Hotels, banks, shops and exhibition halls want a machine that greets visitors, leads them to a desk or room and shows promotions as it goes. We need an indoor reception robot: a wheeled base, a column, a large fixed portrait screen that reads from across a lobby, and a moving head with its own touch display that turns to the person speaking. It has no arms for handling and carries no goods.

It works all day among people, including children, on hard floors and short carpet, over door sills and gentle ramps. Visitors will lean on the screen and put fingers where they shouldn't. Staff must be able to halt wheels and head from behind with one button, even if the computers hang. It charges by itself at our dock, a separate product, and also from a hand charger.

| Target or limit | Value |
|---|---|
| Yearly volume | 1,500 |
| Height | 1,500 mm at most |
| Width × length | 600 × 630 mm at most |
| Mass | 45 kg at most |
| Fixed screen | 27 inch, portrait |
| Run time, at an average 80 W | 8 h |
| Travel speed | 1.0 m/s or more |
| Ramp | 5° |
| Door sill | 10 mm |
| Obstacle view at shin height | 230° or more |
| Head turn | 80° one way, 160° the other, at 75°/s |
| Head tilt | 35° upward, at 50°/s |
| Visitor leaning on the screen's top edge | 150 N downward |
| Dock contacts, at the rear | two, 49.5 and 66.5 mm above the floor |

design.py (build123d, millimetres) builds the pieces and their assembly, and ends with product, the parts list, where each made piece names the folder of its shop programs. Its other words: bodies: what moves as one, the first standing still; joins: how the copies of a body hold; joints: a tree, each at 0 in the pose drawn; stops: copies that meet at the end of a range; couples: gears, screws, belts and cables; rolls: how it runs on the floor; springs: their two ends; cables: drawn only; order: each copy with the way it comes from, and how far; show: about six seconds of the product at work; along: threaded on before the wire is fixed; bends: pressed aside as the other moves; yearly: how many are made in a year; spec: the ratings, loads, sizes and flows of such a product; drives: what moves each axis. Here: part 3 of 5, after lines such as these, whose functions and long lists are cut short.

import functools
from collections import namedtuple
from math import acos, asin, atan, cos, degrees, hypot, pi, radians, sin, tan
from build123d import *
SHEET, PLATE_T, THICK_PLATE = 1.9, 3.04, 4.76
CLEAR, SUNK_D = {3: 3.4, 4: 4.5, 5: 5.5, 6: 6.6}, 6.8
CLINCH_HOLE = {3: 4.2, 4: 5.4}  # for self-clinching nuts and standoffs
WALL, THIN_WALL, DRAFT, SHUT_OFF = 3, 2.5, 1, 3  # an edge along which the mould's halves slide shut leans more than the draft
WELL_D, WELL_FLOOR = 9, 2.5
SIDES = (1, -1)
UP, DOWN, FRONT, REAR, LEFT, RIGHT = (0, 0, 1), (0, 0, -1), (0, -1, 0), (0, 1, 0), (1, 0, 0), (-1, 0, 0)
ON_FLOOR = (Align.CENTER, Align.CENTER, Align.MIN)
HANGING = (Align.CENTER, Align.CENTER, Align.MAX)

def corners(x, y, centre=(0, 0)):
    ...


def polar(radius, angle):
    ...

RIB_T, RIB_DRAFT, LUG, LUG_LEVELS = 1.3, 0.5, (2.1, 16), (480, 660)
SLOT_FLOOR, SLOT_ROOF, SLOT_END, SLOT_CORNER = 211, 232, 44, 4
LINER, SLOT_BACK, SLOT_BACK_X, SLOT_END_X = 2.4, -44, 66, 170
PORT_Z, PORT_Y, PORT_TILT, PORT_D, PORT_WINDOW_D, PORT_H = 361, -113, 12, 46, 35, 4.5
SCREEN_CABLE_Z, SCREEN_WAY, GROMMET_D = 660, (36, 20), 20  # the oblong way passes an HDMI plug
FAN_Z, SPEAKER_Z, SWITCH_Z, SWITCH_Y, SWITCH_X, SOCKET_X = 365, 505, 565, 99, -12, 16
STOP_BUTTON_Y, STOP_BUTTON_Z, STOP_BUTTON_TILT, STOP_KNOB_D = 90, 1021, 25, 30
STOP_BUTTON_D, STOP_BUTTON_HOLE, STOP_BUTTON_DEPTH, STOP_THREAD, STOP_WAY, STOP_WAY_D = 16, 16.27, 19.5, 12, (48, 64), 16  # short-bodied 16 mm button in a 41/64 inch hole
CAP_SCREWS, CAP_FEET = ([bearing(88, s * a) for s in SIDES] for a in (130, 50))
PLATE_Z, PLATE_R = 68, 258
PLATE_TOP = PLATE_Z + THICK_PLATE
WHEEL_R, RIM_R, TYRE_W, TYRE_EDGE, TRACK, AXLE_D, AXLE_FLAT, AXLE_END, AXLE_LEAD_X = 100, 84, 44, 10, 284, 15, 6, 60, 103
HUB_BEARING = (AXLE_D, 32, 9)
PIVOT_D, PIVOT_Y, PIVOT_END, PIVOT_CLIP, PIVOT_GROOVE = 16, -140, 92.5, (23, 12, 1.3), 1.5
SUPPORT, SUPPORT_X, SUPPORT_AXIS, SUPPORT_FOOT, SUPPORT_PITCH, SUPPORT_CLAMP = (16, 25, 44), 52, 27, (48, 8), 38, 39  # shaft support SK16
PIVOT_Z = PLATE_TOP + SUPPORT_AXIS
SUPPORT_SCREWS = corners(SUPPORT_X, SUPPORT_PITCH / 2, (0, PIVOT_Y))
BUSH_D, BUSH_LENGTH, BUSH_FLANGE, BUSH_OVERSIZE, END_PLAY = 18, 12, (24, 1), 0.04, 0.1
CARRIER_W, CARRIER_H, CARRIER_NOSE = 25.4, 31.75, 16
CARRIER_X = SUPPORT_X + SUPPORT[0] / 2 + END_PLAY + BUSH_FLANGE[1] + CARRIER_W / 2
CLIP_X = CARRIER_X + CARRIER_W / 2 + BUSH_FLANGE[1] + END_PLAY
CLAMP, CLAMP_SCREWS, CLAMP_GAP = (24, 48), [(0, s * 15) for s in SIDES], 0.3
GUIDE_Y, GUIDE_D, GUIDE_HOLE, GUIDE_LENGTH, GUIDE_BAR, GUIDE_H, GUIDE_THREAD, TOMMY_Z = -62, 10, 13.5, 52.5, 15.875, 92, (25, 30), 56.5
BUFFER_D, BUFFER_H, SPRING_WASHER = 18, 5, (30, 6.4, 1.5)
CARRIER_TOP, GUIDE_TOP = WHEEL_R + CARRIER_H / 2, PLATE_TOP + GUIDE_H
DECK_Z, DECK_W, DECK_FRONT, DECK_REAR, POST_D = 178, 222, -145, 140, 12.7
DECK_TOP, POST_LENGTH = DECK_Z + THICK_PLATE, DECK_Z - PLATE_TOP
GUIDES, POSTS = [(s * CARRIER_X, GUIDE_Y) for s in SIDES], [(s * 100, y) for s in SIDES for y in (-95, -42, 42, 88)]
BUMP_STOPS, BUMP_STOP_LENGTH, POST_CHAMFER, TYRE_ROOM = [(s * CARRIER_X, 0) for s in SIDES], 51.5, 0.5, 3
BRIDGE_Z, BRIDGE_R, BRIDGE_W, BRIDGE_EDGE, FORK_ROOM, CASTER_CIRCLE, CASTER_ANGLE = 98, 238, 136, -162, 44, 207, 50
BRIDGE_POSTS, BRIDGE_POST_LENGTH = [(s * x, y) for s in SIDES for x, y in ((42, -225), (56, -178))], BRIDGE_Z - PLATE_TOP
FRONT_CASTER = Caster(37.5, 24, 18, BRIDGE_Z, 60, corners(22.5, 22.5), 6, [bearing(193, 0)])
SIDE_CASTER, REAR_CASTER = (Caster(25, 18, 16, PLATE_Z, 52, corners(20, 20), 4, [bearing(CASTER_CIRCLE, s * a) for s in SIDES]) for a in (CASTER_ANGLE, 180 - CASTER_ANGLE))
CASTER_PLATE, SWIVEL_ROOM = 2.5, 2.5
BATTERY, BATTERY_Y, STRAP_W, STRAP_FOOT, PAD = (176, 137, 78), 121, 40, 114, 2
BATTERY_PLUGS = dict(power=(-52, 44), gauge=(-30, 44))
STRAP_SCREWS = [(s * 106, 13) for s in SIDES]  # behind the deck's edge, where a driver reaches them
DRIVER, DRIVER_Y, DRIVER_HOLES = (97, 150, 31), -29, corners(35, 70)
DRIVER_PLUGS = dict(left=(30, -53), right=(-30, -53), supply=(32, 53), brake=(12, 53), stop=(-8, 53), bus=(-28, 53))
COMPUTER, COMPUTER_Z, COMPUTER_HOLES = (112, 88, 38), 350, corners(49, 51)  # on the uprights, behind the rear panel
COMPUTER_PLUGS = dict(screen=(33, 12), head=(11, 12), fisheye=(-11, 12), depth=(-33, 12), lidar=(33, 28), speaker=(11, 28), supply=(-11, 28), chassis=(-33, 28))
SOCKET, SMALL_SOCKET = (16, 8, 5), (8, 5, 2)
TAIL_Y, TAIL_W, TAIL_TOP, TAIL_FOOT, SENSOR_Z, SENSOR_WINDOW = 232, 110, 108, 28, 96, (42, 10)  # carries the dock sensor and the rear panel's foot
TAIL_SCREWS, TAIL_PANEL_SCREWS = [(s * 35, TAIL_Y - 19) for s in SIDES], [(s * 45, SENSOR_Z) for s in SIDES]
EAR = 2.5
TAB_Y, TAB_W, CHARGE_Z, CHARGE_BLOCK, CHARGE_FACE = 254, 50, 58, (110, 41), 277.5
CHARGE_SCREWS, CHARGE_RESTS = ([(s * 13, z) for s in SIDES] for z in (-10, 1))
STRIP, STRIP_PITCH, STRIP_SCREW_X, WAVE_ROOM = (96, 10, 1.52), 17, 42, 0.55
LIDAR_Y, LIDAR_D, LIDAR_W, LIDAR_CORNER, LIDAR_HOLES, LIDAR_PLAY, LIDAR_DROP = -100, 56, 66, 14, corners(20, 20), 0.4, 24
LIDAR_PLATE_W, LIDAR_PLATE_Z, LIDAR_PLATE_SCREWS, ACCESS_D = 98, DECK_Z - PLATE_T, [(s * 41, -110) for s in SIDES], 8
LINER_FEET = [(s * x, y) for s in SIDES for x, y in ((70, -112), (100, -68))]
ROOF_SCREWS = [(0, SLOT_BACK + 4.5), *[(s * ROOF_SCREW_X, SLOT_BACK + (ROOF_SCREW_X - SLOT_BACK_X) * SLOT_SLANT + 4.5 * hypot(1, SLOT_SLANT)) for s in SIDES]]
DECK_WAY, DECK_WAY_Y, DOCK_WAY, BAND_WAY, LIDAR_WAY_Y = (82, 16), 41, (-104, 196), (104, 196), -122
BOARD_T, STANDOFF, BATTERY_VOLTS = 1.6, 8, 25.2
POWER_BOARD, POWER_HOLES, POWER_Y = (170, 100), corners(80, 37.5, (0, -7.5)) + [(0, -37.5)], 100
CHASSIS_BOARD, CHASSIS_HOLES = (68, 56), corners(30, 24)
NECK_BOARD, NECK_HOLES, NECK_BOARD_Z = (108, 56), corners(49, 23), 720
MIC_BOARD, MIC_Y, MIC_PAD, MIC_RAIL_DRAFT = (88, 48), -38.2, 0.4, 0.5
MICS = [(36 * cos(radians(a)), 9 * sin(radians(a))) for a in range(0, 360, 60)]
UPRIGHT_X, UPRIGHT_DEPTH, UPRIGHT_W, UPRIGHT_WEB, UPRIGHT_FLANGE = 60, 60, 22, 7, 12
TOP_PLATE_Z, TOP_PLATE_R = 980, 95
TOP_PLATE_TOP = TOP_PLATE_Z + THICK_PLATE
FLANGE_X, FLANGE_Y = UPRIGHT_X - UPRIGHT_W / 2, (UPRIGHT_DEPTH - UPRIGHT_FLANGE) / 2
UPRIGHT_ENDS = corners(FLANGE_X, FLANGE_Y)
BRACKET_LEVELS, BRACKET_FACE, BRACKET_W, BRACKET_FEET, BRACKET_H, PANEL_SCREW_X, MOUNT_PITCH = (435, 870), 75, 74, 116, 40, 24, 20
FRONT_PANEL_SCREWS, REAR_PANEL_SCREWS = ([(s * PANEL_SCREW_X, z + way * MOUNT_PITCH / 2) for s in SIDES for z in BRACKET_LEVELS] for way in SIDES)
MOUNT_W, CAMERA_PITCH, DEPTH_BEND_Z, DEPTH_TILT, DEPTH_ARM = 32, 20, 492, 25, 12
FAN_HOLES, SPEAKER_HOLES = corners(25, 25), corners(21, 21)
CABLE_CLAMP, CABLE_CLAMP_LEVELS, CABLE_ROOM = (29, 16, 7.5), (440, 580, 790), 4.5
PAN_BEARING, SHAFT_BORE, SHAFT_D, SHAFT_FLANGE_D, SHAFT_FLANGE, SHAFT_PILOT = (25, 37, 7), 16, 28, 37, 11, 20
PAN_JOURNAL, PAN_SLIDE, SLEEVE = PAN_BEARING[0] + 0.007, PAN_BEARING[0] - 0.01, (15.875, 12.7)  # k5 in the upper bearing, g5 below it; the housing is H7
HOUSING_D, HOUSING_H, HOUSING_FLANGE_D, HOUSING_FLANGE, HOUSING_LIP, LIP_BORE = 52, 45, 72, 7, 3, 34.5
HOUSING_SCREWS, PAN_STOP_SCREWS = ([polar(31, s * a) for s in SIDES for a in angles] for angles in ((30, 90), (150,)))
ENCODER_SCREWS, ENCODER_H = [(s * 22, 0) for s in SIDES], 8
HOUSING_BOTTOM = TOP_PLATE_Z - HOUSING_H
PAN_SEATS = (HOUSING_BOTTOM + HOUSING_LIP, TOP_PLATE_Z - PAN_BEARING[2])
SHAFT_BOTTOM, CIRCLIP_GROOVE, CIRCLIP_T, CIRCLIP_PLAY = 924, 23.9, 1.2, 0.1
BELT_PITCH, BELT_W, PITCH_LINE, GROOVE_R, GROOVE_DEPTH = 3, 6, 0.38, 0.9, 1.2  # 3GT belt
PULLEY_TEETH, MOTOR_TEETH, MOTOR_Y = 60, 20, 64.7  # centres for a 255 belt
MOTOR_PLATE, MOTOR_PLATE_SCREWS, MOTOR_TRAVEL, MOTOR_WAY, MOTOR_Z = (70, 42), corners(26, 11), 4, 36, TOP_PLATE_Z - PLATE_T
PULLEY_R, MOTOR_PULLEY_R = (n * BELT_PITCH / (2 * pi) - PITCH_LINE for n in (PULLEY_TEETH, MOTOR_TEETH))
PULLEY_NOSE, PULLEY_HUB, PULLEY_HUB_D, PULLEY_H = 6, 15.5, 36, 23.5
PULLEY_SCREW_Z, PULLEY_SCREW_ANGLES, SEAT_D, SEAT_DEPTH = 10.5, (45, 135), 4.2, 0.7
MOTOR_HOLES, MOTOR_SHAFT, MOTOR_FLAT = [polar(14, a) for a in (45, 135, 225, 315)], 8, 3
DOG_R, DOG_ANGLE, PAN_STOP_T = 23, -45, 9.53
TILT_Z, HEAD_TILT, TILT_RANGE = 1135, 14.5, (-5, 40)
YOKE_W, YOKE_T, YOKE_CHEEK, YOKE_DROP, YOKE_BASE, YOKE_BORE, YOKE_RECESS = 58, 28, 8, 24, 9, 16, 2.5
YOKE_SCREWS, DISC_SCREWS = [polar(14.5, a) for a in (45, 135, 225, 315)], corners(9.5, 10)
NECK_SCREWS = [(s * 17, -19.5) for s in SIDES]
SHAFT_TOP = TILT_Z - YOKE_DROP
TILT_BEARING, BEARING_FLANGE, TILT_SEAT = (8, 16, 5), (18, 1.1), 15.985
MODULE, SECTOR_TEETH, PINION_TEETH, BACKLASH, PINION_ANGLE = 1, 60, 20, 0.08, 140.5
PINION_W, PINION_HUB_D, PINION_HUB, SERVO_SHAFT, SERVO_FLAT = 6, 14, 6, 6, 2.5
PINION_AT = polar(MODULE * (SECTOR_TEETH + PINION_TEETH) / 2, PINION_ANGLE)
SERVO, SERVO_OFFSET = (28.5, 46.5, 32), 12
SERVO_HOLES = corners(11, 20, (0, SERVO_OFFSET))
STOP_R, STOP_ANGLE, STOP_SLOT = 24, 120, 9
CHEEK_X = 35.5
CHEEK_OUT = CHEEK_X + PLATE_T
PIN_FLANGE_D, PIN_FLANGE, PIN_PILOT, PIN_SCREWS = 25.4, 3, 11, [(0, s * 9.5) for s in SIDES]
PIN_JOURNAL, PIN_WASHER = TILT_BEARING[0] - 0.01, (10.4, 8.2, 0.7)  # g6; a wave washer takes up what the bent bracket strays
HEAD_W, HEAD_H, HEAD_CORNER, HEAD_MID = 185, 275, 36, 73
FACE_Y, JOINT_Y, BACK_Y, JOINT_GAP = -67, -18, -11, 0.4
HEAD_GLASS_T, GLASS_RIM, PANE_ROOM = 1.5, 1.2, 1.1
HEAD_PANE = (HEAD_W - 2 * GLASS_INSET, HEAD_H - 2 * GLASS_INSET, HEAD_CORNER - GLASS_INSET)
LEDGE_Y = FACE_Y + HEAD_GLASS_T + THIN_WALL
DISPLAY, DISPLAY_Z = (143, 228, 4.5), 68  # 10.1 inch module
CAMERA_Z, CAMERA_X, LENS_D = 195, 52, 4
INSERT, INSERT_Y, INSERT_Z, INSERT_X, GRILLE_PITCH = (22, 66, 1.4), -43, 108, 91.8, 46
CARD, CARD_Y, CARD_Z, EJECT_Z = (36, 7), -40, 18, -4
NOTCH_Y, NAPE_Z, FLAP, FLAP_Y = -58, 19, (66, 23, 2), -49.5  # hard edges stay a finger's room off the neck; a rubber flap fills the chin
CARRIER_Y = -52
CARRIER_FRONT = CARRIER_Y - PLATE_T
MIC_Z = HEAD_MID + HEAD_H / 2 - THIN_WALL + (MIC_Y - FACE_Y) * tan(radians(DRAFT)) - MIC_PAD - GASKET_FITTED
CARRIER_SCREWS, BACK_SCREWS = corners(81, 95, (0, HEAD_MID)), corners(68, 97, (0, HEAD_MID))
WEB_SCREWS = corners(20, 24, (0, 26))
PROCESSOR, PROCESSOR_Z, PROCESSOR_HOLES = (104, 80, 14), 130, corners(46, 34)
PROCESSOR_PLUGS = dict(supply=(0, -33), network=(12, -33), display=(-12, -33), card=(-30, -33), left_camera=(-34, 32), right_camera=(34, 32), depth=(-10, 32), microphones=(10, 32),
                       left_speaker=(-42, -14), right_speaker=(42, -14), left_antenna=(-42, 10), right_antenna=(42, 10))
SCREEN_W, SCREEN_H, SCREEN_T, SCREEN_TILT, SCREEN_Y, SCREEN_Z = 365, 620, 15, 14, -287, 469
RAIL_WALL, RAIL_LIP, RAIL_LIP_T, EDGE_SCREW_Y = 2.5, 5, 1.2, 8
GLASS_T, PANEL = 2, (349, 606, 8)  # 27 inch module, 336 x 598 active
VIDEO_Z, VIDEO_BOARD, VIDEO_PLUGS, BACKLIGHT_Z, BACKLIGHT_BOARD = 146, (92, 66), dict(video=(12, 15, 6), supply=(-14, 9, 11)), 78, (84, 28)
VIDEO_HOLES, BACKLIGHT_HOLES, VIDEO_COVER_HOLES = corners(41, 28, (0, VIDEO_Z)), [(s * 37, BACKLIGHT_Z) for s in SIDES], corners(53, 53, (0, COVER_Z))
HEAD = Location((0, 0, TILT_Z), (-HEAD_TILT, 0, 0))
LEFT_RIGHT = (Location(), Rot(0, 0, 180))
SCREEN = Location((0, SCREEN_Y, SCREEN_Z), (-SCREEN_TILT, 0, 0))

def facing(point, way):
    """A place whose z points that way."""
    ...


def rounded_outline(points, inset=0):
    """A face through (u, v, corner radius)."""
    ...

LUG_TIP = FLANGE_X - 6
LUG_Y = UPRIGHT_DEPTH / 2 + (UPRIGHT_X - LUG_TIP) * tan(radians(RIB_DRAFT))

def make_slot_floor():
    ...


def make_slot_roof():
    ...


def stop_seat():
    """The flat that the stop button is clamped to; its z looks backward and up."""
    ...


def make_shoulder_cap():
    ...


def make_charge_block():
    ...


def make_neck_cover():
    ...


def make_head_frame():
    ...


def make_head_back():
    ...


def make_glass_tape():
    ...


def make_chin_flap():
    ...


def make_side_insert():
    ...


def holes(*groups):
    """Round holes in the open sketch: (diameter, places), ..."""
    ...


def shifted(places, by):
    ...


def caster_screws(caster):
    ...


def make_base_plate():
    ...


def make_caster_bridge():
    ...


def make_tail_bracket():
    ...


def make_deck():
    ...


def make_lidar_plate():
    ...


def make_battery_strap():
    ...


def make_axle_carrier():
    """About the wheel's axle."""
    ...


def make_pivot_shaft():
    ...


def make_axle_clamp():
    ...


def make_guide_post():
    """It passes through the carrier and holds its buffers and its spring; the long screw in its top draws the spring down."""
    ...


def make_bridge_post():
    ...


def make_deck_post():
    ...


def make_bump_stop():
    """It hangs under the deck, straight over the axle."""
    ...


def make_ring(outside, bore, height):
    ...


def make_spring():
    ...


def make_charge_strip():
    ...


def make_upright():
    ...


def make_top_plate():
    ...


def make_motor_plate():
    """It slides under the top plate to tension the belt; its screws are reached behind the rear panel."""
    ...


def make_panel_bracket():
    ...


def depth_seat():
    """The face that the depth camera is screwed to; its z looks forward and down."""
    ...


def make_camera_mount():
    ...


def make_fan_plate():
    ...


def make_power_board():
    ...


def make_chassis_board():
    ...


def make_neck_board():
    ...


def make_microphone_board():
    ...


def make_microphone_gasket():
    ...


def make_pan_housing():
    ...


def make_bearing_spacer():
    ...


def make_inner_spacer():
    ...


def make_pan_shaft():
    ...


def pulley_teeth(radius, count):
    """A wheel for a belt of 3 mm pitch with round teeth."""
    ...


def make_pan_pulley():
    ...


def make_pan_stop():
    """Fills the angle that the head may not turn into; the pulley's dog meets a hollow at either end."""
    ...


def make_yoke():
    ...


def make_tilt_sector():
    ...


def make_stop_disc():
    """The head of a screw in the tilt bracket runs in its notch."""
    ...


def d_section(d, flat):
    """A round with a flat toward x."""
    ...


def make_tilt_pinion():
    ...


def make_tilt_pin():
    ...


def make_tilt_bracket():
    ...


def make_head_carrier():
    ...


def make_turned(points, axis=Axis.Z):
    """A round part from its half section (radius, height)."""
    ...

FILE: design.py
@functools.cache
def make_screw(kind, d, length):
    head, height, key = {"cap": {3: (5.5, 3, 2.5), 4: (7, 4, 3), 5: (8.5, 5, 4), 6: (10, 6, 5)}, "button": {3: (5.7, 1.65, 2), 4: (7.6, 2.2, 2.5), 6: (10.5, 3.3, 4)},
                         "tapping": {2.9: (5.5, 2.4, 2), 3.5: (6.6, 2.9, 2.5)}, "sunk": {3: (6.7, 0, 2)}, "set": {3: (3, 0, 1.5), 4: (4, 0, 2)}}[kind][d]
    top = {"cap": [(d / 2, 0), (head / 2, 0), (head / 2, 0.9 * height), (0.45 * head, height)], "sunk": [(d / 2, -1.86), (head / 2, 0)], "set": [(d / 2, 0)]}
    dome = [(d / 2, 0), (head / 2, 0), (head / 2, 0.15 * height), (0.45 * head, 0.5 * height), (0.28 * head, height)]
    tip = [(0.3, -length), (d / 2, 0.8 * d - length)] if kind == "tapping" else [(0.39 * d, -length), (d / 2, 0.11 * d - length)]
    with BuildPart() as part:
        add(make_turned([(0, -length), *tip, *top.get(kind, dome), (0, height)]))
        with BuildSketch(Plane.XY.offset(height)):
            RegularPolygon(key / 2, 6, major_radius=False)
        extrude(amount=-0.4 * d, mode=Mode.SUBTRACT)
    return part.part


def make_nut(d, flats, height):
    with BuildPart() as part:
        with BuildSketch():
            RegularPolygon(flats / 2, 6, major_radius=False)
            Circle(d / 2, mode=Mode.SUBTRACT)
        extrude(amount=height)
    return part.part


def make_lock_nut(d):
    flats, hexagon, height = {4: (7, 3.2, 5), 5: (8, 4.7, 6.2), 6: (10, 5.2, 7)}[d]
    with BuildPart() as part:
        add(make_nut(d, flats, hexagon))
        add(make_turned([(d / 2, hexagon), (0.47 * flats, hexagon), (0.4 * flats, height), (d / 2, height)]))
    return part.part


def make_stud(d, root, tip):
    """A clinch stud or a threaded rod."""
    lead = 0.1 * d if tip > root else -0.1 * d
    return make_turned([(0, root), (d / 2, root), (d / 2, tip - lead), (0.4 * d, tip), (0, tip)])


def make_e_clip():
    with BuildPart() as part:
        add(make_ring(*PIVOT_CLIP))
        Box(PIVOT_CLIP[0], 10.4, 4, align=(Align.MIN, Align.CENTER, Align.CENTER), mode=Mode.SUBTRACT)
    return part.part


def make_pivot_bush():
    bore, seat, (flange, thickness) = PIVOT_D / 2 + 0.03, (BUSH_D + BUSH_OVERSIZE) / 2, BUSH_FLANGE
    return make_turned([(bore, thickness - BUSH_LENGTH), (seat, thickness - BUSH_LENGTH), (seat, 0), (flange / 2, 0), (flange / 2, thickness), (bore, thickness)])


def make_shaft_support():
    with BuildPart() as part:
        Box(*SUPPORT, align=ON_FLOOR)
        Box(SUPPORT[0], *SUPPORT_FOOT, align=ON_FLOOR)
        with BuildSketch(Plane.YZ):
            with Locations((0, SUPPORT_AXIS)):
                Circle(PIVOT_D / 2)
                Rectangle(1.5, SUPPORT[2], align=(Align.CENTER, Align.MIN))
        extrude(amount=SUPPORT[0], both=True, mode=Mode.SUBTRACT)
        with Locations(*[(0, s * SUPPORT_PITCH / 2, SUPPORT_FOOT[1]) for s in SIDES]):
            Hole(CLEAR[5] / 2, SUPPORT_FOOT[1])
        with Locations(facing((0, -SUPPORT[1] / 2, SUPPORT_CLAMP), FRONT)):
            CounterBoreHole(2, CLEAR[4] / 2, SUPPORT[1] / 2, SUPPORT[1])
    return part.part


def make_clinch_nut(d):
    body, height = {3: (6.3, 1.5), 4: (7.9, 2)}[d]
    return make_turned([(d / 2, -0.9), (CLINCH_HOLE[d] / 2, -0.9), (CLINCH_HOLE[d] / 2, 0), (body / 2, 0), (body / 2, height), (d / 2, height)])


def make_d_shaft(d, flat, inside, root, tip):
    """A motor's output shaft: round from inside to root, with a flat from there to its tip."""
    with BuildPart() as part:
        with BuildSketch(Plane.XY.offset(inside)):
            Circle(d / 2)
        extrude(amount=root - inside)
        with BuildSketch(Plane.XY.offset(root)):
            add(d_section(d, flat))
        extrude(amount=tip - root)
    return part.part


def make_hex_standoff():
    with BuildPart() as part:
        add(make_nut(3, 5.5, STANDOFF))
        Cylinder(2, 1.5, align=ON_FLOOR)
        Cylinder(1.5, 4.5, align=HANGING)
    return part.part


def make_box(size, radius, fixings=None):
    """A boxed unit on z = 0; fixings are (diameter, places, depth) from below."""
    with BuildPart() as part:
        with BuildSketch():
            RectangleRounded(*size[:2], radius)
        extrude(amount=size[2])
        if fixings:
            with Locations(*[facing((x, y, 0), DOWN) for x, y in fixings[1]]):
                Hole(fixings[0] / 2, fixings[2])
    return part.part


def sockets(places, size=SOCKET):
    """A keyed socket, sunk into the open part at each place."""
    width, height, depth = size
    with Locations(*places):
        Box(width, height, depth, align=HANGING, mode=Mode.SUBTRACT)
        with Locations((width / 4, height / 2)):
            Box(2, 2, depth, align=HANGING, mode=Mode.SUBTRACT)


def make_finned_unit(size, foot, fixings, plugs):
    """A finned case on a foot plate."""
    with BuildPart() as part:
        with BuildSketch():
            RectangleRounded(*foot, 3)
            holes((CLEAR[4], fixings))
        extrude(amount=EAR)
        add(make_box(size, 3))
        with Locations((0, 0, size[2])):
            with GridLocations(7, 0, 11, 1):
                Box(3.5, size[1] - 44, 6, align=HANGING, mode=Mode.SUBTRACT)
        sockets(plugs)
    return part.part


def make_wheel_driver():
    return make_finned_unit((DRIVER[0], DRIVER[1] - 22, DRIVER[2]), DRIVER[:2], DRIVER_HOLES, [(x, y, DRIVER[2]) for x, y in DRIVER_PLUGS.values()])


def make_navigation_computer():
    plugs = [Location((x, -COMPUTER[1] / 2, z), (90, 0, 0)) for x, z in COMPUTER_PLUGS.values()]
    return make_finned_unit(COMPUTER, (COMPUTER[0], COMPUTER[1] + 28), COMPUTER_HOLES, plugs)


def make_battery():
    with BuildPart() as part:
        add(make_box(BATTERY, 6))
        sockets([(x, y, BATTERY[2]) for x, y in BATTERY_PLUGS.values()])
    return part.part


HUB_SEATS = (-21, 10)


def make_hub_stator():
    end, collar = AXLE_END - TRACK / 2, CARRIER_X + CARRIER_W / 2 - TRACK / 2
    axle, left, right = AXLE_D / 2 - 0.015, HUB_SEATS[0] + HUB_BEARING[2], HUB_SEATS[1]
    with BuildPart() as part:
        add(make_turned([(0, end), (axle - 0.5, end), (axle, end + 0.5), (axle, collar), (10, collar), (10, HUB_SEATS[0]), (AXLE_D / 2, HUB_SEATS[0]), (AXLE_D / 2, left), (10, left), (10, -3), (50, -3), (50, -13), (74, -13),
                         (74, 13), (50, 13), (50, 1), (10, 1), (10, right), (AXLE_D / 2, right), (AXLE_D / 2, right + HUB_BEARING[2]), (0, right + HUB_BEARING[2])], Axis.X))
        with Locations((AXLE_LEAD_X - TRACK / 2, 0, 10)):  # the lead leaves the hollow axle here
            Hole(4, 8)
        with Locations((end, 0, -AXLE_FLAT)):
            Box(collar - end, AXLE_D, 3, align=(Align.MIN, Align.CENTER, Align.MAX), mode=Mode.SUBTRACT)
        with Locations(Rot(0, 90, 0)):
            with PolarLocations(66, 24):
                Box(20, 4, 30, mode=Mode.SUBTRACT)
    return part.part


def make_hub_rotor():
    side, seat = TYRE_W / 2, HUB_BEARING[1] / 2
    with BuildPart() as part:
        add(make_turned([(10.5, -side), (RIM_R, -side), (RIM_R, side), (0, side), (0, side - 2), (13, side - 2), (13, side - 3), (seat, side - 3), (seat, HUB_SEATS[1]), (20, HUB_SEATS[1]), (22, side - 3),
                         (75, side - 3), (75, 3 - side), (22, 3 - side), (20, -12), (seat, -12), (seat, HUB_SEATS[0]), (13, HUB_SEATS[0]), (13, -21.3), (10.5, -21.3)], Axis.X))
    return part.part


def make_tyre(grow=0):
    side, tread, edge = TYRE_W / 2 + grow, WHEEL_R + grow, TYRE_EDGE + grow
    with BuildPart() as part:
        with BuildSketch():
            add(rounded_outline([(-side, RIM_R, 0), (side, RIM_R, 0), (side, tread, edge), (-side, tread, edge)]))
        revolve(axis=Axis.X)
    return part.part


def make_race(sizes, outer, flange=None):
    """One ring of a ball bearing; the row of balls is a torus on the inner one."""
    bore, outside, width = sizes
    split = bore + 0.32 * (outside - bore)
    with BuildPart() as part:
        add(make_ring(outside, split + 0.1, width) if outer else make_ring(split, bore, width))
        chamfer(part.edges().filter_by(GeomType.CIRCLE).group_by(SortBy.RADIUS)[-1 if outer else 0].sort_by(Axis.Z)[:1 if flange else 2], 0.25)
        with Locations((0, 0, width / 2)):
            Torus((bore + outside) / 4, 0.15 * (outside - bore) + (0.05 if outer else 0), mode=Mode.SUBTRACT if outer else Mode.ADD)
        if flange:
            add(make_ring(flange[0], outside - 1, flange[1]).translate((0, 0, width - flange[1])))
    return part.part


def make_caster_plate(caster):
    with BuildPart() as part:
        with BuildSketch():
            RectangleRounded(caster.plate, caster.plate, 6)
            holes((CLEAR[caster.screw], caster.holes))
        extrude(amount=-CASTER_PLATE)
        add(make_turned([(0, 0), (18, 0), (18, -8.5), (5, -8.5), (5, -11.6), (8, -11.6), (7, -14), (0, -14)]))
    return part.part


def make_caster_fork(caster):
    axle, inside = (caster.trail, caster.radius - caster.height), caster.width + 3
    with BuildPart() as part:
        with BuildSketch(Plane.YZ):
            add(rounded_outline([(-10, -10, 0), (axle[0] - 6, axle[1] - 7, 5), (axle[0] + 8, axle[1] - 7, 6), (10, -10, 0)]))
        extrude(amount=inside / 2 + 2.5, both=True)
        Box(inside, 100, 2 * caster.height, mode=Mode.SUBTRACT)
        add(make_ring(inside + 15, 10.08, 3).translate((0, 0, -11.55)))
        with BuildSketch(Plane.YZ):
            with Locations(axle):
                Circle(3)
        extrude(amount=inside / 2 + 3.5, both=True)
    return part.part


def make_caster_wheel(caster):
    side = caster.width / 2
    half = [(side + 1.3, 3.04, 0), (side + 1.3, 7, 0), (side, 8, 0), (side, caster.radius, side / 2)]
    with BuildPart() as part:
        with BuildSketch():
            add(rounded_outline(half + [(-x, y, r) for x, y, r in half[::-1]]))
        revolve(axis=Axis.X)
    return part.part

def make_lidar():
    height = SLOT_FLOOR - LINER - DECK_Z - 1
    with BuildPart() as part:
        add(make_box((LIDAR_W, LIDAR_W, height), LIDAR_CORNER, (3, LIDAR_HOLES, 7)))
        with Locations((0, 0, height)):
            Cylinder(LIDAR_D / 2, SLOT_ROOF - DECK_Z - height - 1.5, align=ON_FLOOR)
        fillet(part.edges().sort_by(Axis.Z)[-1], 3)
        sockets([Location((0, LIDAR_WAY_Y - LIDAR_Y, 0), (180, 0, 0))], SMALL_SOCKET)
    return part.part


def make_camera(size, lens, fixings=None):
    """A camera module that looks along z; lens is (width, height, length)."""
    with BuildPart() as part:
        add(make_box(size, 2, fixings))
        with BuildSketch(Plane.XY.offset(size[2])):
            SlotOverall(*lens[:2]) if lens[0] > lens[1] else Circle(lens[0] / 2)
        extrude(amount=lens[2])
    return part.part


def make_fan():
    with BuildPart() as part:
        add(make_box((60, 60, 15), 4, (CLEAR[3], FAN_HOLES, 15)))
        Cylinder(28.5, 30, mode=Mode.SUBTRACT)
        Cylinder(13, 14, align=ON_FLOOR)
        with PolarLocations(20, 4, 45):
            Box(20, 3, 2, align=ON_FLOOR)
        with BuildSketch(Plane.XY.offset(4)):
            with PolarLocations(19.5, 7):
                Rectangle(15, 5, rotation=15)
        extrude(amount=8)
    return part.part


def make_speaker():
    with BuildPart() as part:
        add(make_box((52, 52, 3), 5, (CLEAR[3], SPEAKER_HOLES, 3)))
        add(make_turned([(0, 0), (19, 0), (14, -8), (14, -18), (0, -18)]))
        add(make_turned([(0, 3), (21, 3), (7, -4), (0, -2)]), mode=Mode.SUBTRACT)
    return part.part


def make_pan_motor():
    with BuildPart() as part:
        add(make_turned([(0, -72), (16, -72), (16, -60), (17.8, -60), (17.8, -27), (18, -27), (18, 0), (8, 0), (8, 2), (MOTOR_SHAFT / 2 + 0.03, 2), (MOTOR_SHAFT / 2 + 0.03, -14), (0, -14)]))
        with Locations(*MOTOR_HOLES):
            Hole(1.5, 7)
    return part.part


MOTOR_PULLEY_Z = TOP_PLATE_Z + PULLEY_HUB


def make_motor_pulley():
    width = PULLEY_H - PULLEY_HUB
    with BuildPart() as part:
        extrude(pulley_teeth(MOTOR_PULLEY_R, MOTOR_TEETH), width, dir=UP)
        with Locations((0, 0, -0.5), (0, 0, width + 0.5)):
            Cylinder(11.5, 1)
        Cylinder(8, 9, align=HANGING)
        Cylinder(MOTOR_SHAFT / 2, 30, mode=Mode.SUBTRACT)
        with Locations(facing((0, 8, -5), REAR)):
            Hole(1.5, 8)
    return part.part


def make_belt():
    lean = degrees(acos((PULLEY_R - MOTOR_PULLEY_R) / MOTOR_Y))
    with BuildPart() as part:
        with BuildSketch():
            for grow, mode in ((1.2, Mode.ADD), (0.02, Mode.SUBTRACT)):
                big = [polar(PULLEY_R + grow, a) for a in (lean + 90, 270, 90 - lean)]
                small = shifted([polar(MOTOR_PULLEY_R + grow, a) for a in (90 - lean, 90, lean + 90)], (0, MOTOR_Y))
                with BuildLine():
                    ThreePointArc(*big)
                    Line(big[2], small[0])
                    ThreePointArc(*small)
                    Line(small[2], big[0])
                make_face(mode=mode)
        extrude(amount=BELT_W)
    return part.part


def make_circlip():
    with BuildPart() as part:
        with BuildSketch():
            Circle(14.75)
            with PolarLocations(CIRCLIP_GROOVE / 2 + 2.2, 2, -15, 30, endpoint=True):  # lugs
                Circle(2.2)
                Circle(1, mode=Mode.SUBTRACT)
            Circle(CIRCLIP_GROOVE / 2, mode=Mode.SUBTRACT)
            with Locations((13, 0)):
                Rectangle(8, 3, mode=Mode.SUBTRACT)
        extrude(amount=CIRCLIP_T)
    return part.part


def make_encoder_head():
    with BuildPart() as part:
        add(make_ring(HOUSING_D, 35, ENCODER_H))
        with Locations(*[(x, y, ENCODER_H) for x, y in ENCODER_SCREWS]):
            Hole(CLEAR[3] / 2, ENCODER_H)
    return part.part


def make_servo():
    with BuildPart() as part:
        add(make_box(SERVO, 3).translate((0, SERVO_OFFSET, 0)))
        with Locations(*[(x, y, SERVO[2]) for x, y in SERVO_HOLES]):
            Hole(1.6, SERVO[2])
        Cylinder(SERVO_SHAFT / 2 + 0.03, 12, align=ON_FLOOR, mode=Mode.SUBTRACT)
    return part.part


def make_rocker_switch():
    with BuildPart() as part:
        Box(19, 12.7, 11, align=HANGING)
        Box(7.8, 4.8, 17, align=HANGING)
        Box(21, 15, 2, align=ON_FLOOR)
        with BuildSketch(Plane.XZ):
            Polygon((-8.3, 2), (8.3, 2), (8.3, 5), (0, 3), (-8.3, 3), align=None)
            Polygon((-10, -2.05), (-9.5, -7), (9.5, -7), (10, -2.05), align=None)
        extrude(amount=5, both=True)
    return part.part


def make_stop_button():
    barrel, terminals = STOP_BUTTON_D / 2, 6.5
    return make_turned([(0, -STOP_BUTTON_DEPTH), (terminals, -STOP_BUTTON_DEPTH), (terminals, -STOP_THREAD), (barrel, -STOP_THREAD), (barrel, 0), (11, 0), (10, 2.5), (0, 2.5)])


def make_stop_knob():
    rim = STOP_KNOB_D / 2
    return make_turned([(0, 2.5), (6, 2.5), (6, 6), (rim, 6), (rim, 9), (rim - 3, 11), (0, 12)])


def make_grommet(wall, hole=GROMMET_D):
    bore, neck, rim = hole / 2 - 3, hole / 2, hole / 2 + 2.5
    return make_turned([(bore, -2), (neck, -2), (neck + 1.2, 0), (neck, 0), (neck, wall), (rim, wall), (rim, wall + 2), (bore, wall + 2)])


def make_oblong_grommet(way, wall):
    with BuildPart() as part:
        for z, grow, height in ((-1.5, 2, 1.5), (0, 0, wall), (wall, 4, 1.5)):
            with BuildSketch(Plane.XY.offset(z)):
                SlotOverall(way[0] + grow, way[1] + grow)
                SlotOverall(way[0] - 5, way[1] - 5, mode=Mode.SUBTRACT)
            extrude(amount=height)
    return part.part


def make_cable_clamp():
    with BuildPart() as part:
        add(make_box(CABLE_CLAMP, 1))
        with Locations((0, 0, CABLE_CLAMP[2] / 2)):
            Box(CABLE_CLAMP[0] - 4, CABLE_CLAMP[1], CABLE_ROOM, mode=Mode.SUBTRACT)
    return part.part


def make_glass(width, height, radius, thickness):
    return make_box((width, height, thickness), radius)


def make_head_glass():
    with BuildPart() as part:
        add(make_glass(*HEAD_PANE, HEAD_GLASS_T))
        with Locations((CAMERA_X, CAMERA_Z - HEAD_MID, HEAD_GLASS_T)):
            Hole(LENS_D / 2, HEAD_GLASS_T)
    return part.part


def make_video_board():
    with BuildPart() as part:
        add(make_box((*VIDEO_BOARD, BOARD_T), 2, (3.2, shifted(VIDEO_HOLES, (0, -VIDEO_Z)), BOARD_T)))
        with Locations((0, 0, BOARD_T), (-26, -8, BOARD_T)):
            Box(18, 18, 3, align=ON_FLOOR)
        for x, width, height in VIDEO_PLUGS.values():  # HDMI A and a 5.5 x 2.1 jack
            with Locations((x, VIDEO_BOARD[1] / 2, BOARD_T)):
                Box(width, 12, height, align=(Align.CENTER, Align.MAX, Align.MIN))
            sockets([Location((x, VIDEO_BOARD[1] / 2, BOARD_T + height / 2), (-90, 0, 0))], (width - 1, height - 2.4, 8))
    return part.part


def make_backlight_driver():
    with BuildPart() as part:
        add(make_box((*BACKLIGHT_BOARD, BOARD_T), 2, (3.2, shifted(BACKLIGHT_HOLES, (0, -BACKLIGHT_Z)), BOARD_T)))
        with Locations((-12, 0, BOARD_T), (6, 0, BOARD_T)):
            Box(12, 12, 8, align=ON_FLOOR)
    return part.part


CARD_HOLDER, CARD_HOLDER_X, CARD_POCKET = (15, 46, 15), 82, (CARD[0] - 3, 1.6, 13)


def make_card_holder():
    """On the head's axes, with the ejector's button behind its hole."""
    face = CARD_HOLDER_X + CARD_HOLDER[0] / 2
    with BuildPart() as part:
        with Locations((CARD_HOLDER_X, CARRIER_Y, EJECT_Z - 5)):
            Box(CARD_HOLDER[0], CARD_HOLDER[2], CARD_HOLDER[1], align=(Align.CENTER, Align.MIN, Align.MIN))
        with Locations((face, CARD_Y, CARD_Z)):
            Box(*CARD_POCKET[::-1], align=(Align.MAX, Align.CENTER, Align.CENTER), mode=Mode.SUBTRACT)
        with Locations(facing((face, CARD_Y, EJECT_Z), LEFT)):
            Cylinder(1.5, 0.6, align=ON_FLOOR)
    return part.part


def make_card_tray():
    """Its z looks outward from the holder's mouth."""
    with BuildPart() as part:
        Box(CARD_POCKET[1], CARD_POCKET[0], CARD_POCKET[2], align=HANGING)
        with BuildSketch():
            SlotOverall(CARD[0] - 0.3, CARD[1] - 0.3, rotation=90)
        extrude(amount=HEAD_W / 2 + 0.3 - CARD_HOLDER_X - CARD_HOLDER[0] / 2)
    return part.part


def make_processor():
    with BuildPart() as part:
        add(make_box((*PROCESSOR[:2], 7), 3, (3, PROCESSOR_HOLES, 6)))
        with Locations((0, 0, 7)):
            with GridLocations(6, 0, 9, 1):
                Box(2, 44, PROCESSOR[2] - 7, align=ON_FLOOR)
        sockets([(x, y, 7) for x, y in PROCESSOR_PLUGS.values()], SMALL_SOCKET)
    return part.part


def make_panel_tape():
    with BuildPart() as part:
        with BuildSketch():
            Rectangle(PANEL[0] - 6, PANEL[1] - 6)
            Rectangle(PANEL[0] - 46, PANEL[1] - 46, mode=Mode.SUBTRACT)
        extrude(amount=SCREEN_T - SHEET - RAIL_LIP_T - GLASS_T - PANEL[2])
    return part.part


# ---------------------------------------------------------------- assembly
def level(places, z, way=UP):
    """Places in plan at height z."""
    return [facing((x, y, z), way) for x, y in places]


def upright(places, y, way, frame=Location()):
    """Places (x, z) at depth y."""
    return [frame * Plane(origin=(x, y, z), x_dir=(-way[1], 0, 0), z_dir=way).location for x, z in places]


def sideways(places, x, sides=SIDES, frame=Location()):
    """Places (y, z) at x on the left and on the right, looking outward."""
    return [frame * Plane(origin=(s * x, y, z), x_dir=(0, s, 0), z_dir=(s, 0, 0)).location for s in sides for y, z in places]


def copies(places, piece):
    return [place * piece for place in places]


NECK = Pos(0, 0, TILT_Z)
HUBS = [turn * Pos(TRACK / 2, 0, WHEEL_R) for turn in LEFT_RIGHT]
HUB_RACES = [hub * facing((x, 0, 0), LEFT) for hub in HUBS for x in HUB_SEATS]
MOUNT_SCREWS = [(0, BRACKET_LEVELS[0] + s * MOUNT_PITCH / 2) for s in SIDES]
FOOT_SCREWS = [(s * FLANGE_X, z) for z in BRACKET_LEVELS for s in SIDES]
CAMERA_HOLES = [(s * CAMERA_PITCH / 2, 0) for s in SIDES]
DECK_BOARD_HOLES, NECK_BOARD_HOLES = shifted(POWER_HOLES, (0, POWER_Y)) + CHASSIS_HOLES, shifted(NECK_HOLES, (0, NECK_BOARD_Z))
STRIP_SCREWS = corners(STRIP_SCREW_X, STRIP_PITCH / 2, (0, CHARGE_Z))
AXLE_SCREWS = [p for s in SIDES for p in shifted(CLAMP_SCREWS, (s * CARRIER_X, 0))]
BOARD_Z, NECK_BOARD_Y, MOUNT_FACE, FAN_FACE = DECK_TOP + STANDOFF, UPRIGHT_DEPTH / 2 + STANDOFF, BRACKET_FACE + SHEET, BRACKET_FACE + PLATE_T
CLAMP_Z, CHANNEL_X = WHEEL_R - AXLE_FLAT - THICK_PLATE, UPRIGHT_X - UPRIGHT_WEB
TILT_RACES = sideways([(0, 0)], YOKE_W / 2 + BEARING_FLANGE[1] - TILT_BEARING[2], frame=NECK)
PINION_TURN = Rot(0, 0, PINION_ANGLE - 180 + 180 / PINION_TEETH)
PINION = HEAD * sideways([PINION_AT], CHEEK_X - 0.3 - PINION_W)[0] * PINION_TURN
SERVO_PLACE = HEAD * sideways([PINION_AT], CHEEK_OUT)[0]
MIC_PLACE = HEAD * Location((0, MIC_Y, MIC_Z), (-MIC_RAIL_DRAFT, 180, 0))
VIDEO_Y = SCREEN_T - SHEET + 6
DRIVER_PLACE, BATTERY_PLACE = Pos(0, DRIVER_Y, PLATE_TOP), Pos(0, BATTERY_Y, PLATE_TOP)
COMPUTER_PLACE, PROCESSOR_PLACE = upright([(0, COMPUTER_Z)], UPRIGHT_DEPTH / 2, REAR)[0], upright([(0, PROCESSOR_Z)], CARRIER_Y, REAR, HEAD)[0]
VIDEO_PLACE = upright([(0, VIDEO_Z)], VIDEO_Y, REAR, SCREEN)[0]
PIVOT, STOP_PLACE = [(PIVOT_Y, PIVOT_Z)], stop_seat().location
FLAP_Z = HEAD_MID - HEAD_H / 2 + THIN_WALL - (FLAP_Y - FACE_Y) * tan(radians(DRAFT))
LUG_FACE = LUG_Y + LUG[0] + (FLANGE_X + 3.8 - LUG_TIP) * tan(radians(RIB_DRAFT))

if __name__ == "__main__":
    button3, button4, button6, tapping = (functools.partial(make_screw, *kind) for kind in (("button", 3), ("button", 4), ("button", 6), ("tapping", 3.5)))
    cap3, cap4, cap6 = (functools.partial(make_screw, "cap", d) for d in (3, 4, 6))
    assembly = Compound(children=[
        # chassis
        Pos(0, 0, PLATE_Z) * make_base_plate(),  # Base plate-1
        *copies(level([DOCK_WAY, BAND_WAY], PLATE_Z), make_grommet(THICK_PLATE)),  # Plate grommet
        *copies(level(BRIDGE_POSTS, PLATE_TOP), make_bridge_post()),  # Bridge post
        Pos(0, 0, BRIDGE_Z) * make_caster_bridge(),  # Caster bridge-1
        *copies(level(BRIDGE_POSTS, BRIDGE_Z + THICK_PLATE) + level(BRIDGE_POSTS, PLATE_Z, DOWN), button6(16)),  # Bridge screw
        *copies([Pos(x, y, BRIDGE_Z) for x, y in FRONT_CASTER.places], make_caster_plate(FRONT_CASTER)),  # Front caster plate
        *copies([Pos(x, y, BRIDGE_Z) for x, y in FRONT_CASTER.places], make_caster_fork(FRONT_CASTER)),  # Front caster fork
        *copies([Pos(x, y + FRONT_CASTER.trail, FRONT_CASTER.radius) for x, y in FRONT_CASTER.places], make_caster_wheel(FRONT_CASTER)),  # Front caster wheel
        *copies(level(caster_screws(FRONT_CASTER), BRIDGE_Z - CASTER_PLATE, DOWN), button6(8)),  # Front caster screw
        *copies([Pos(x, y, PLATE_Z) for x, y in SIDE_CASTER.places], make_caster_plate(SIDE_CASTER)),  # Side caster plate
        *copies([Pos(x, y, PLATE_Z) for x, y in SIDE_CASTER.places], make_caster_fork(SIDE_CASTER)),  # Side caster fork
        *copies([Pos(x, y + SIDE_CASTER.trail, SIDE_CASTER.radius) for x, y in SIDE_CASTER.places], make_caster_wheel(SIDE_CASTER)),  # Side caster wheel
        *copies(level(caster_screws(SIDE_CASTER), PLATE_Z - CASTER_PLATE, DOWN), button4(8)),  # Side caster screw
        *copies([Pos(x, y, PLATE_Z) for x, y in REAR_CASTER.places], make_caster_plate(REAR_CASTER)),  # Rear caster plate
        *copies([Pos(x, y, PLATE_Z) for x, y in REAR_CASTER.places], make_caster_fork(REAR_CASTER)),  # Rear caster fork
        *copies([Pos(x, y + REAR_CASTER.trail, REAR_CASTER.radius) for x, y in REAR_CASTER.places], make_caster_wheel(REAR_CASTER)),  # Rear caster wheel
        *copies(level(caster_screws(REAR_CASTER), PLATE_Z - CASTER_PLATE, DOWN), button4(8)),  # Rear caster screw
        DRIVER_PLACE * make_wheel_driver(),  # Wheel driver-1
        *copies(level(shifted(DRIVER_HOLES, (0, DRIVER_Y)), PLATE_TOP + EAR), button4(8)),  # Driver screw
        BATTERY_PLACE * make_battery(),  # Battery-1
        Pos(0, BATTERY_Y, PLATE_TOP + BATTERY[2] + PAD - 3) * make_box((120, 36, 3), 2),  # Battery pad-1
        Pos(0, BATTERY_Y, PLATE_TOP) * make_battery_strap(),  # Battery strap-1
        *copies(level(shifted(STRAP_SCREWS, (0, BATTERY_Y)), PLATE_TOP + SHEET), button4(6)),  # Strap screw
        Pos(0, 0, CHARGE_Z) * make_charge_block(),  # Charge block-1
        *copies(upright([(0, CHARGE_Z + s * STRIP_PITCH / 2) for s in SIDES], CHARGE_FACE, REAR), make_charge_strip()),  # Charge strip
        *copies(upright(STRIP_SCREWS, CHARGE_FACE + STRIP[2], REAR), button3(8)),  # Strip screw
        *copies(upright(STRIP_SCREWS, CHARGE_FACE - THIN_WALL, FRONT), make_ring(7, 3.2, 0.5)),  # Strip washer
        *copies(upright(STRIP_SCREWS, CHARGE_FACE - THIN_WALL - WAVE_ROOM, FRONT), make_nut(3, 5.5, 2.4)),  # Strip nut
        *copies(upright(shifted(CHARGE_SCREWS, (0, CHARGE_Z)), TAB_Y - THICK_PLATE, FRONT), tapping(13)),  # Block screw
        Location() * make_tail_bracket(),  # Tail bracket-1
        *copies(level(TAIL_SCREWS, PLATE_TOP + PLATE_T), button4(8)),  # Tail screw
        upright([(0, SENSOR_Z)], TAIL_Y, REAR)[0] * make_camera((46, 14, 8), (SENSOR_WINDOW[0] - 2, SENSOR_WINDOW[1] - 2, 9), (3, CAMERA_HOLES, 6)),  # Dock sensor-1
        *copies(upright(shifted(CAMERA_HOLES, (0, SENSOR_Z)), TAIL_Y - PLATE_T, FRONT), button3(8)),  # Sensor screw
        # wheels and suspension
        *copies(HUBS, make_hub_stator()),  # Hub stator
        *copies(HUBS, make_hub_rotor()),  # Hub rotor
        *copies(HUBS, make_tyre()),  # Tyre
        *copies(HUB_RACES, make_race(HUB_BEARING, False)),  # Hub bearing inner ring
        *copies(HUB_RACES, make_race(HUB_BEARING, True)),  # Hub bearing outer ring
        facing((0, *PIVOT[0]), LEFT) * make_pivot_shaft(),  # Pivot shaft-1
        *copies([Pos(s * SUPPORT_X, PIVOT_Y, PLATE_TOP) for s in SIDES], make_shaft_support()),  # Shaft support
        *copies(upright([(s * SUPPORT_X, PLATE_TOP + SUPPORT_CLAMP) for s in SIDES], PIVOT_Y - SUPPORT[1] / 2, FRONT), cap4(20)),  # Support clamp screw
        *copies(level(SUPPORT_SCREWS, PLATE_TOP + SUPPORT_FOOT[1]), make_screw("cap", 5, 14)),  # Support screw
        *copies([Pos(s * CARRIER_X, 0, WHEEL_R) for s in SIDES], make_axle_carrier()),  # Axle carrier
        *copies([facing((s * (CARRIER_X + way * CARRIER_W / 2), *PIVOT[0]), (s * way, 0, 0)) for s in SIDES for way in SIDES], make_pivot_bush()),  # Pivot bush
        *copies([p * Rot(0, 0, -90) for p in sideways(PIVOT, CLIP_X + 0.1)], make_e_clip()),  # Pivot clip
        *copies([Pos(s * CARRIER_X, 0, CLAMP_Z) for s in SIDES], make_axle_clamp()),  # Axle clamp
        *copies(level(AXLE_SCREWS, CLAMP_Z, DOWN), button6(16)),  # Axle screw
        *copies(level(GUIDES, PLATE_TOP), make_guide_post()),  # Guide post
        *copies(level(GUIDES, PLATE_TOP) + level(GUIDES, PLATE_TOP + GUIDE_LENGTH - BUFFER_H), make_ring(BUFFER_D, GUIDE_D - 0.4, BUFFER_H)),  # Buffer ring
        *copies(level(GUIDES, CARRIER_TOP), make_spring()),  # Suspension spring
        *copies(level(GUIDES, GUIDE_TOP), make_ring(*SPRING_WASHER)),  # Spring washer
        *copies(level(GUIDES, GUIDE_TOP + SPRING_WASHER[2]), button6(25)),  # Spring screw
        *copies(level(POSTS, PLATE_TOP), make_deck_post()),  # Deck post
        *copies(level(GUIDES + POSTS, PLATE_Z, DOWN), button6(16)),  # Post foot screw
        # deck
        Pos(0, 0, DECK_Z) * make_deck(),  # Deck-1
        Pos(0, DECK_WAY_Y, DECK_Z) * make_oblong_grommet(DECK_WAY, THICK_PLATE),  # Deck edging-1
        *copies(level(BUMP_STOPS, DECK_Z - BUMP_STOP_LENGTH), make_bump_stop()),  # Bump stop
        *copies(level(POSTS + BUMP_STOPS, DECK_TOP), button6(16)),  # Deck screw
        Pos(0, 0, LIDAR_PLATE_Z) * make_lidar_plate(),  # Lidar plate-1
        Pos(0, LIDAR_Y, DECK_Z) * make_lidar(),  # Lidar-1
        *copies(level(shifted(LIDAR_HOLES, (0, LIDAR_Y)), LIDAR_PLATE_Z, DOWN), button3(8)),  # Lidar screw
        *copies(level(LIDAR_PLATE_SCREWS, LIDAR_PLATE_Z, DOWN), button4(8)),  # Lidar plate screw
        *copies(level(DECK_BOARD_HOLES, DECK_TOP) + upright(NECK_BOARD_HOLES, UPRIGHT_DEPTH / 2, REAR), make_hex_standoff()),  # Board standoff
        Pos(0, POWER_Y, BOARD_Z) * make_power_board(),  # Power board-1
        Pos(0, 0, BOARD_Z) * make_chassis_board(),  # Chassis board-1
        upright([(0, NECK_BOARD_Z)], NECK_BOARD_Y, REAR)[0] * make_neck_board(),  # Neck board-1
        *copies(level(DECK_BOARD_HOLES, BOARD_Z + BOARD_T) + upright(NECK_BOARD_HOLES, NECK_BOARD_Y + BOARD_T, REAR), button3(6)),  # Board screw
        Location() * make_slot_floor(),  # Slot floor-1
        *copies(level(LINER_FEET, DECK_Z, DOWN), tapping(13)),  # Slot floor screw
        Location() * make_slot_roof(),  # Slot roof-1
        *copies(level(ROOF_SCREWS, SLOT_ROOF + LINER), tapping(13)),  # Slot roof screw
        # column
        *copies([turn * Pos(FLANGE_X, 0, DECK_TOP) for turn in LEFT_RIGHT], make_upright()),  # Upright
        *copies(level(UPRIGHT_ENDS, DECK_Z, DOWN) + level(UPRIGHT_ENDS, TOP_PLATE_TOP), cap6(16)),  # Upright screw
        *copies([turn * Pos(0, 0, z) for turn in LEFT_RIGHT for z in BRACKET_LEVELS], make_panel_bracket()),  # Panel bracket
        *copies(upright(MOUNT_SCREWS, SHEET - BRACKET_FACE, REAR) + upright(MOUNT_SCREWS + REAR_PANEL_SCREWS, BRACKET_FACE - SHEET, FRONT), make_clinch_nut(4)),  # Bracket nut
        *copies([p * Rot(0, 180, 0) for p in sideways([(0, z) for z in CABLE_CLAMP_LEVELS], CHANNEL_X)], make_cable_clamp()),  # Cable clamp
        *copies([p for s, way in ((-1, FRONT), (1, REAR)) for p in upright(FOOT_SCREWS, s * (UPRIGHT_DEPTH / 2 + SHEET), way)], button4(10)),  # Bracket screw
        Location() * make_camera_mount(),  # Camera mount-1
        upright([(0, PORT_Z)], -MOUNT_FACE, FRONT)[0] * make_camera((32, 32, 16), (24, 24, 16), (3, CAMERA_HOLES, 6)),  # Fisheye camera-1
        depth_seat().location * make_camera((46, 18, 9.5), (40, 12, 1.5), (3, CAMERA_HOLES, 6)),  # Floor depth camera-1
        *copies(upright(shifted(CAMERA_HOLES, (0, PORT_Z)), -BRACKET_FACE, REAR) + [depth_seat().location * p for p in level(CAMERA_HOLES, -SHEET, DOWN)], button3(6)),  # Camera screw
        *copies(upright(MOUNT_SCREWS, -MOUNT_FACE, FRONT), button4(6)),  # Mount screw
        COMPUTER_PLACE * make_navigation_computer(),  # Navigation computer-1
        *copies([COMPUTER_PLACE * p for p in level(COMPUTER_HOLES, EAR)], button4(10)),  # Computer screw
        Location() * make_fan_plate(),  # Fan plate-1
        *copies(upright(MOUNT_SCREWS, FAN_FACE, REAR), button4(8)),  # Fan plate screw
        upright([(0, FAN_Z)], FAN_FACE, REAR)[0] * make_fan(),  # Fan-1
        *copies(upright(shifted(FAN_HOLES, (0, FAN_Z)), FAN_FACE + 15, REAR), button3(18)),  # Fan screw
        upright([(0, SPEAKER_Z)], FAN_FACE, REAR)[0] * make_speaker(),  # Body speaker-1
        *copies(upright(shifted(SPEAKER_HOLES, (0, SPEAKER_Z)), FAN_FACE + 3, REAR), button3(6)),  # Speaker screw
        # pan axis
        Pos(0, 0, TOP_PLATE_Z) * make_top_plate(),  # Top plate-1
        Pos(*STOP_WAY, TOP_PLATE_Z) * make_grommet(THICK_PLATE, STOP_WAY_D),  # Top grommet-1
        Pos(0, 0, HOUSING_BOTTOM) * make_pan_housing(),  # Pan housing-1
        *copies(level(HOUSING_SCREWS, TOP_PLATE_Z - HOUSING_FLANGE, DOWN), cap4(12)),  # Housing screw
        *copies([Pos(0, 0, z) for z in PAN_SEATS], make_race(PAN_BEARING, False)),  # Pan bearing inner ring
        *copies([Pos(0, 0, z) for z in PAN_SEATS], make_race(PAN_BEARING, True)),  # Pan bearing outer ring
        Pos(0, 0, PAN_SEATS[0] + PAN_BEARING[2]) * make_bearing_spacer(),  # Bearing spacer-1
        Pos(0, 0, PAN_SEATS[0] + PAN_BEARING[2]) * make_inner_spacer(),  # Inner spacer-1
        Pos(0, 0, SHAFT_BOTTOM) * make_pan_shaft(),  # Pan shaft-1
        Pos(0, 0, PAN_SEATS[0] - CIRCLIP_PLAY - CIRCLIP_T) * make_circlip(),  # Circlip-1
        Pos(0, 0, TOP_PLATE_Z) * make_pan_pulley(),  # Pan pulley-1
        *copies([facing((*polar(PAN_BEARING[0] / 2 + 5, a), TOP_PLATE_Z + PULLEY_SCREW_Z), (*polar(1, a), 0)) for a in PULLEY_SCREW_ANGLES], make_screw("set", 4, 6)),  # Pulley screw
        facing((*polar(DOG_R, DOG_ANGLE), MOTOR_PULLEY_Z), DOWN) * cap4(8),  # Stop dog-1
        Pos(0, 0, TOP_PLATE_TOP) * make_pan_stop(),  # Pan stop-1
        *copies(level(PAN_STOP_SCREWS, TOP_PLATE_Z - HOUSING_FLANGE, DOWN), cap4(20)),  # Pan stop screw
        Pos(0, MOTOR_Y, MOTOR_Z) * make_motor_plate(),  # Motor plate-1
        *copies(level(shifted(MOTOR_PLATE_SCREWS, (0, MOTOR_Y)), MOTOR_Z, DOWN), button4(8)),  # Motor plate screw
        Pos(0, MOTOR_Y, MOTOR_Z) * make_pan_motor(),  # Pan motor-1
        Pos(0, MOTOR_Y, MOTOR_Z) * Rot(0, 0, 90) * make_d_shaft(MOTOR_SHAFT, MOTOR_FLAT, -13.95, 6, 22),  # Pan motor shaft-1
        *copies(level(shifted(MOTOR_HOLES, (0, MOTOR_Y)), TOP_PLATE_Z), button3(8)),  # Motor screw
        Pos(0, MOTOR_Y, MOTOR_PULLEY_Z) * make_motor_pulley(),  # Motor pulley-1
        facing((0, MOTOR_Y + MOTOR_FLAT + 5, MOTOR_PULLEY_Z - 5), REAR) * make_screw("set", 3, 5),  # Motor pulley screw-1
        Pos(0, 0, MOTOR_PULLEY_Z + 1) * make_belt(),  # Belt-1

        Pos(0, 0, HOUSING_BOTTOM - ENCODER_H) * make_encoder_head(),  # Pan encoder-1
        Pos(0, 0, HOUSING_BOTTOM - ENCODER_H) * make_ring(34, PAN_BEARING[0] + 0.05, ENCODER_H - 1),  # Pan encoder ring-1
        *copies(level(ENCODER_SCREWS, HOUSING_BOTTOM - ENCODER_H, DOWN), cap3(12)),  # Encoder screw
        Location() * make_shoulder_cap(),  # Shoulder cap-1
        *copies(level(CAP_SCREWS, TOP_PLATE_Z, DOWN), tapping(13)),  # Cap screw
        STOP_PLACE * make_stop_button(),  # Stop button-1
        STOP_PLACE * make_stop_knob(),  # Stop button knob-1
        STOP_PLACE * Location((0, 0, -WALL), (180, 0, 0)) * make_nut(STOP_BUTTON_D, 19, 3),  # Stop button nut-1
        # neck and tilt axis
        NECK * make_yoke(),  # Yoke-1
        *copies(level(YOKE_SCREWS, SHAFT_TOP + YOKE_BASE), cap3(14)),  # Yoke screw
        Pos(0, 0, SHAFT_BOTTOM - 3) * make_ring(*SLEEVE, SHAFT_TOP + YOKE_BASE - SHAFT_BOTTOM + 6),  # Cable sleeve-1
        *copies(TILT_RACES, make_race(TILT_BEARING, False)),  # Tilt bearing inner ring
        *copies(TILT_RACES, make_race(TILT_BEARING, True, BEARING_FLANGE)),  # Tilt bearing outer ring
        NECK * Plane.YZ.offset(YOKE_W / 2).location * make_tilt_sector(),  # Tilt sector-1
        NECK * Plane.YZ.offset(-YOKE_W / 2).location * make_stop_disc(),  # Stop disc-1
        *copies(sideways(DISC_SCREWS, YOKE_W / 2 + THICK_PLATE, frame=NECK), make_screw("sunk", 3, 10)),  # Disc screw
        *copies([NECK * turn for turn in LEFT_RIGHT], make_neck_cover()),  # Neck cover
        *copies([p for turn in LEFT_RIGHT for p in upright(NECK_SCREWS, -YOKE_T / 2 - WELL_FLOOR, FRONT, NECK * turn)], cap3(8)),  # Neck screw
        HEAD * make_tilt_bracket(),  # Tilt bracket-1
        *copies(sideways([(0, 0)], CHEEK_OUT, frame=HEAD), make_tilt_pin()),  # Tilt pin
        *copies(sideways([(0, 0)], YOKE_W / 2 + BEARING_FLANGE[1], frame=HEAD), make_ring(*PIN_WASHER)),  # Pin washer
        *copies(sideways(PIN_SCREWS, CHEEK_OUT + PIN_FLANGE, frame=HEAD), button3(6)),  # Pin screw
        HEAD * facing((-CHEEK_X, *polar(STOP_R, STOP_ANGLE)), LEFT) * make_screw("cap", 5, 10),  # Tilt stop screw-1
        HEAD * facing((-CHEEK_OUT, *polar(STOP_R, STOP_ANGLE)), RIGHT) * make_lock_nut(5),  # Tilt stop nut-1
        SERVO_PLACE * make_servo(),  # Tilt servo-1
        SERVO_PLACE * PINION_TURN * make_d_shaft(SERVO_SHAFT - 0.03, SERVO_FLAT - 0.015, 11.95, -2, -15.3),  # Tilt servo shaft-1
        *copies([SERVO_PLACE * p for p in level(SERVO_HOLES, SERVO[2])], cap3(35)),  # Servo screw
        PINION * make_tilt_pinion(),  # Tilt pinion-1
        PINION * facing((SERVO_FLAT - 0.015 + 4, 0, -PINION_HUB / 2), LEFT) * make_screw("set", 3, 4),  # Pinion screw-1
        # head; the microphones' foam rings are drawn at their free height
        HEAD * make_head_frame(),  # Head frame-1
        upright([(0, HEAD_MID)], FACE_Y + HEAD_GLASS_T, REAR, HEAD)[0] * make_glass_tape(),  # Glass tape-1
        upright([(0, HEAD_MID)], FACE_Y + HEAD_GLASS_T, FRONT, HEAD)[0] * make_head_glass(),  # Head glass-1
        upright([(0, DISPLAY_Z)], FACE_Y + HEAD_GLASS_T, REAR, HEAD)[0] * make_box(DISPLAY, 1),  # Head display-1
        *copies(upright([(s * CAMERA_X, CAMERA_Z) for s in SIDES], LEDGE_Y + 8, FRONT, HEAD), make_camera((12, 12, 8), (7, 7, 2.3))),  # Colour camera
        upright([(0, CAMERA_Z)], LEDGE_Y + 9, FRONT, HEAD)[0] * make_camera((60, 16, 9), (50, 9, 2.3)),  # Face depth camera-1
        *copies([MIC_PLACE * p for p in level(MICS, 0, DOWN)], make_microphone_gasket()),  # Microphone gasket
        MIC_PLACE * make_microphone_board(),  # Microphone board-1
        *copies(sideways([(INSERT_Y, INSERT_Z)], INSERT_X, frame=HEAD), make_side_insert()),  # Side insert
        HEAD * Location((0, FLAP_Y, FLAP_Z), (-DRAFT, 0, 0)) * make_chin_flap(),  # Chin flap-1
        HEAD * make_card_holder(),  # Card holder-1
        sideways([(CARD_Y, CARD_Z)], CARD_HOLDER_X + CARD_HOLDER[0] / 2, frame=HEAD)[0] * make_card_tray(),  # Card tray-1
        HEAD * make_head_carrier(),  # Head carrier-1
        *copies(upright(BACK_SCREWS, CARRIER_FRONT, FRONT, HEAD), make_clinch_nut(3)),  # Carrier nut
        *copies(upright(CARRIER_SCREWS, CARRIER_Y, REAR, HEAD), make_screw("tapping", 2.9, 9.5)),  # Carrier screw
        *copies(upright(WEB_SCREWS, CARRIER_FRONT, FRONT, HEAD), button3(6)),  # Web screw
        PROCESSOR_PLACE * make_processor(),  # Processor module-1
        *copies(upright(shifted(PROCESSOR_HOLES, (0, PROCESSOR_Z)), CARRIER_FRONT, FRONT, HEAD), button3(8)),  # Processor screw
        *copies(upright([(s * 81, INSERT_Z) for s in SIDES], CARRIER_Y, REAR, HEAD), make_box((15, 62, 17), 2)),  # Head speaker
        HEAD * make_head_back(),  # Head back-1
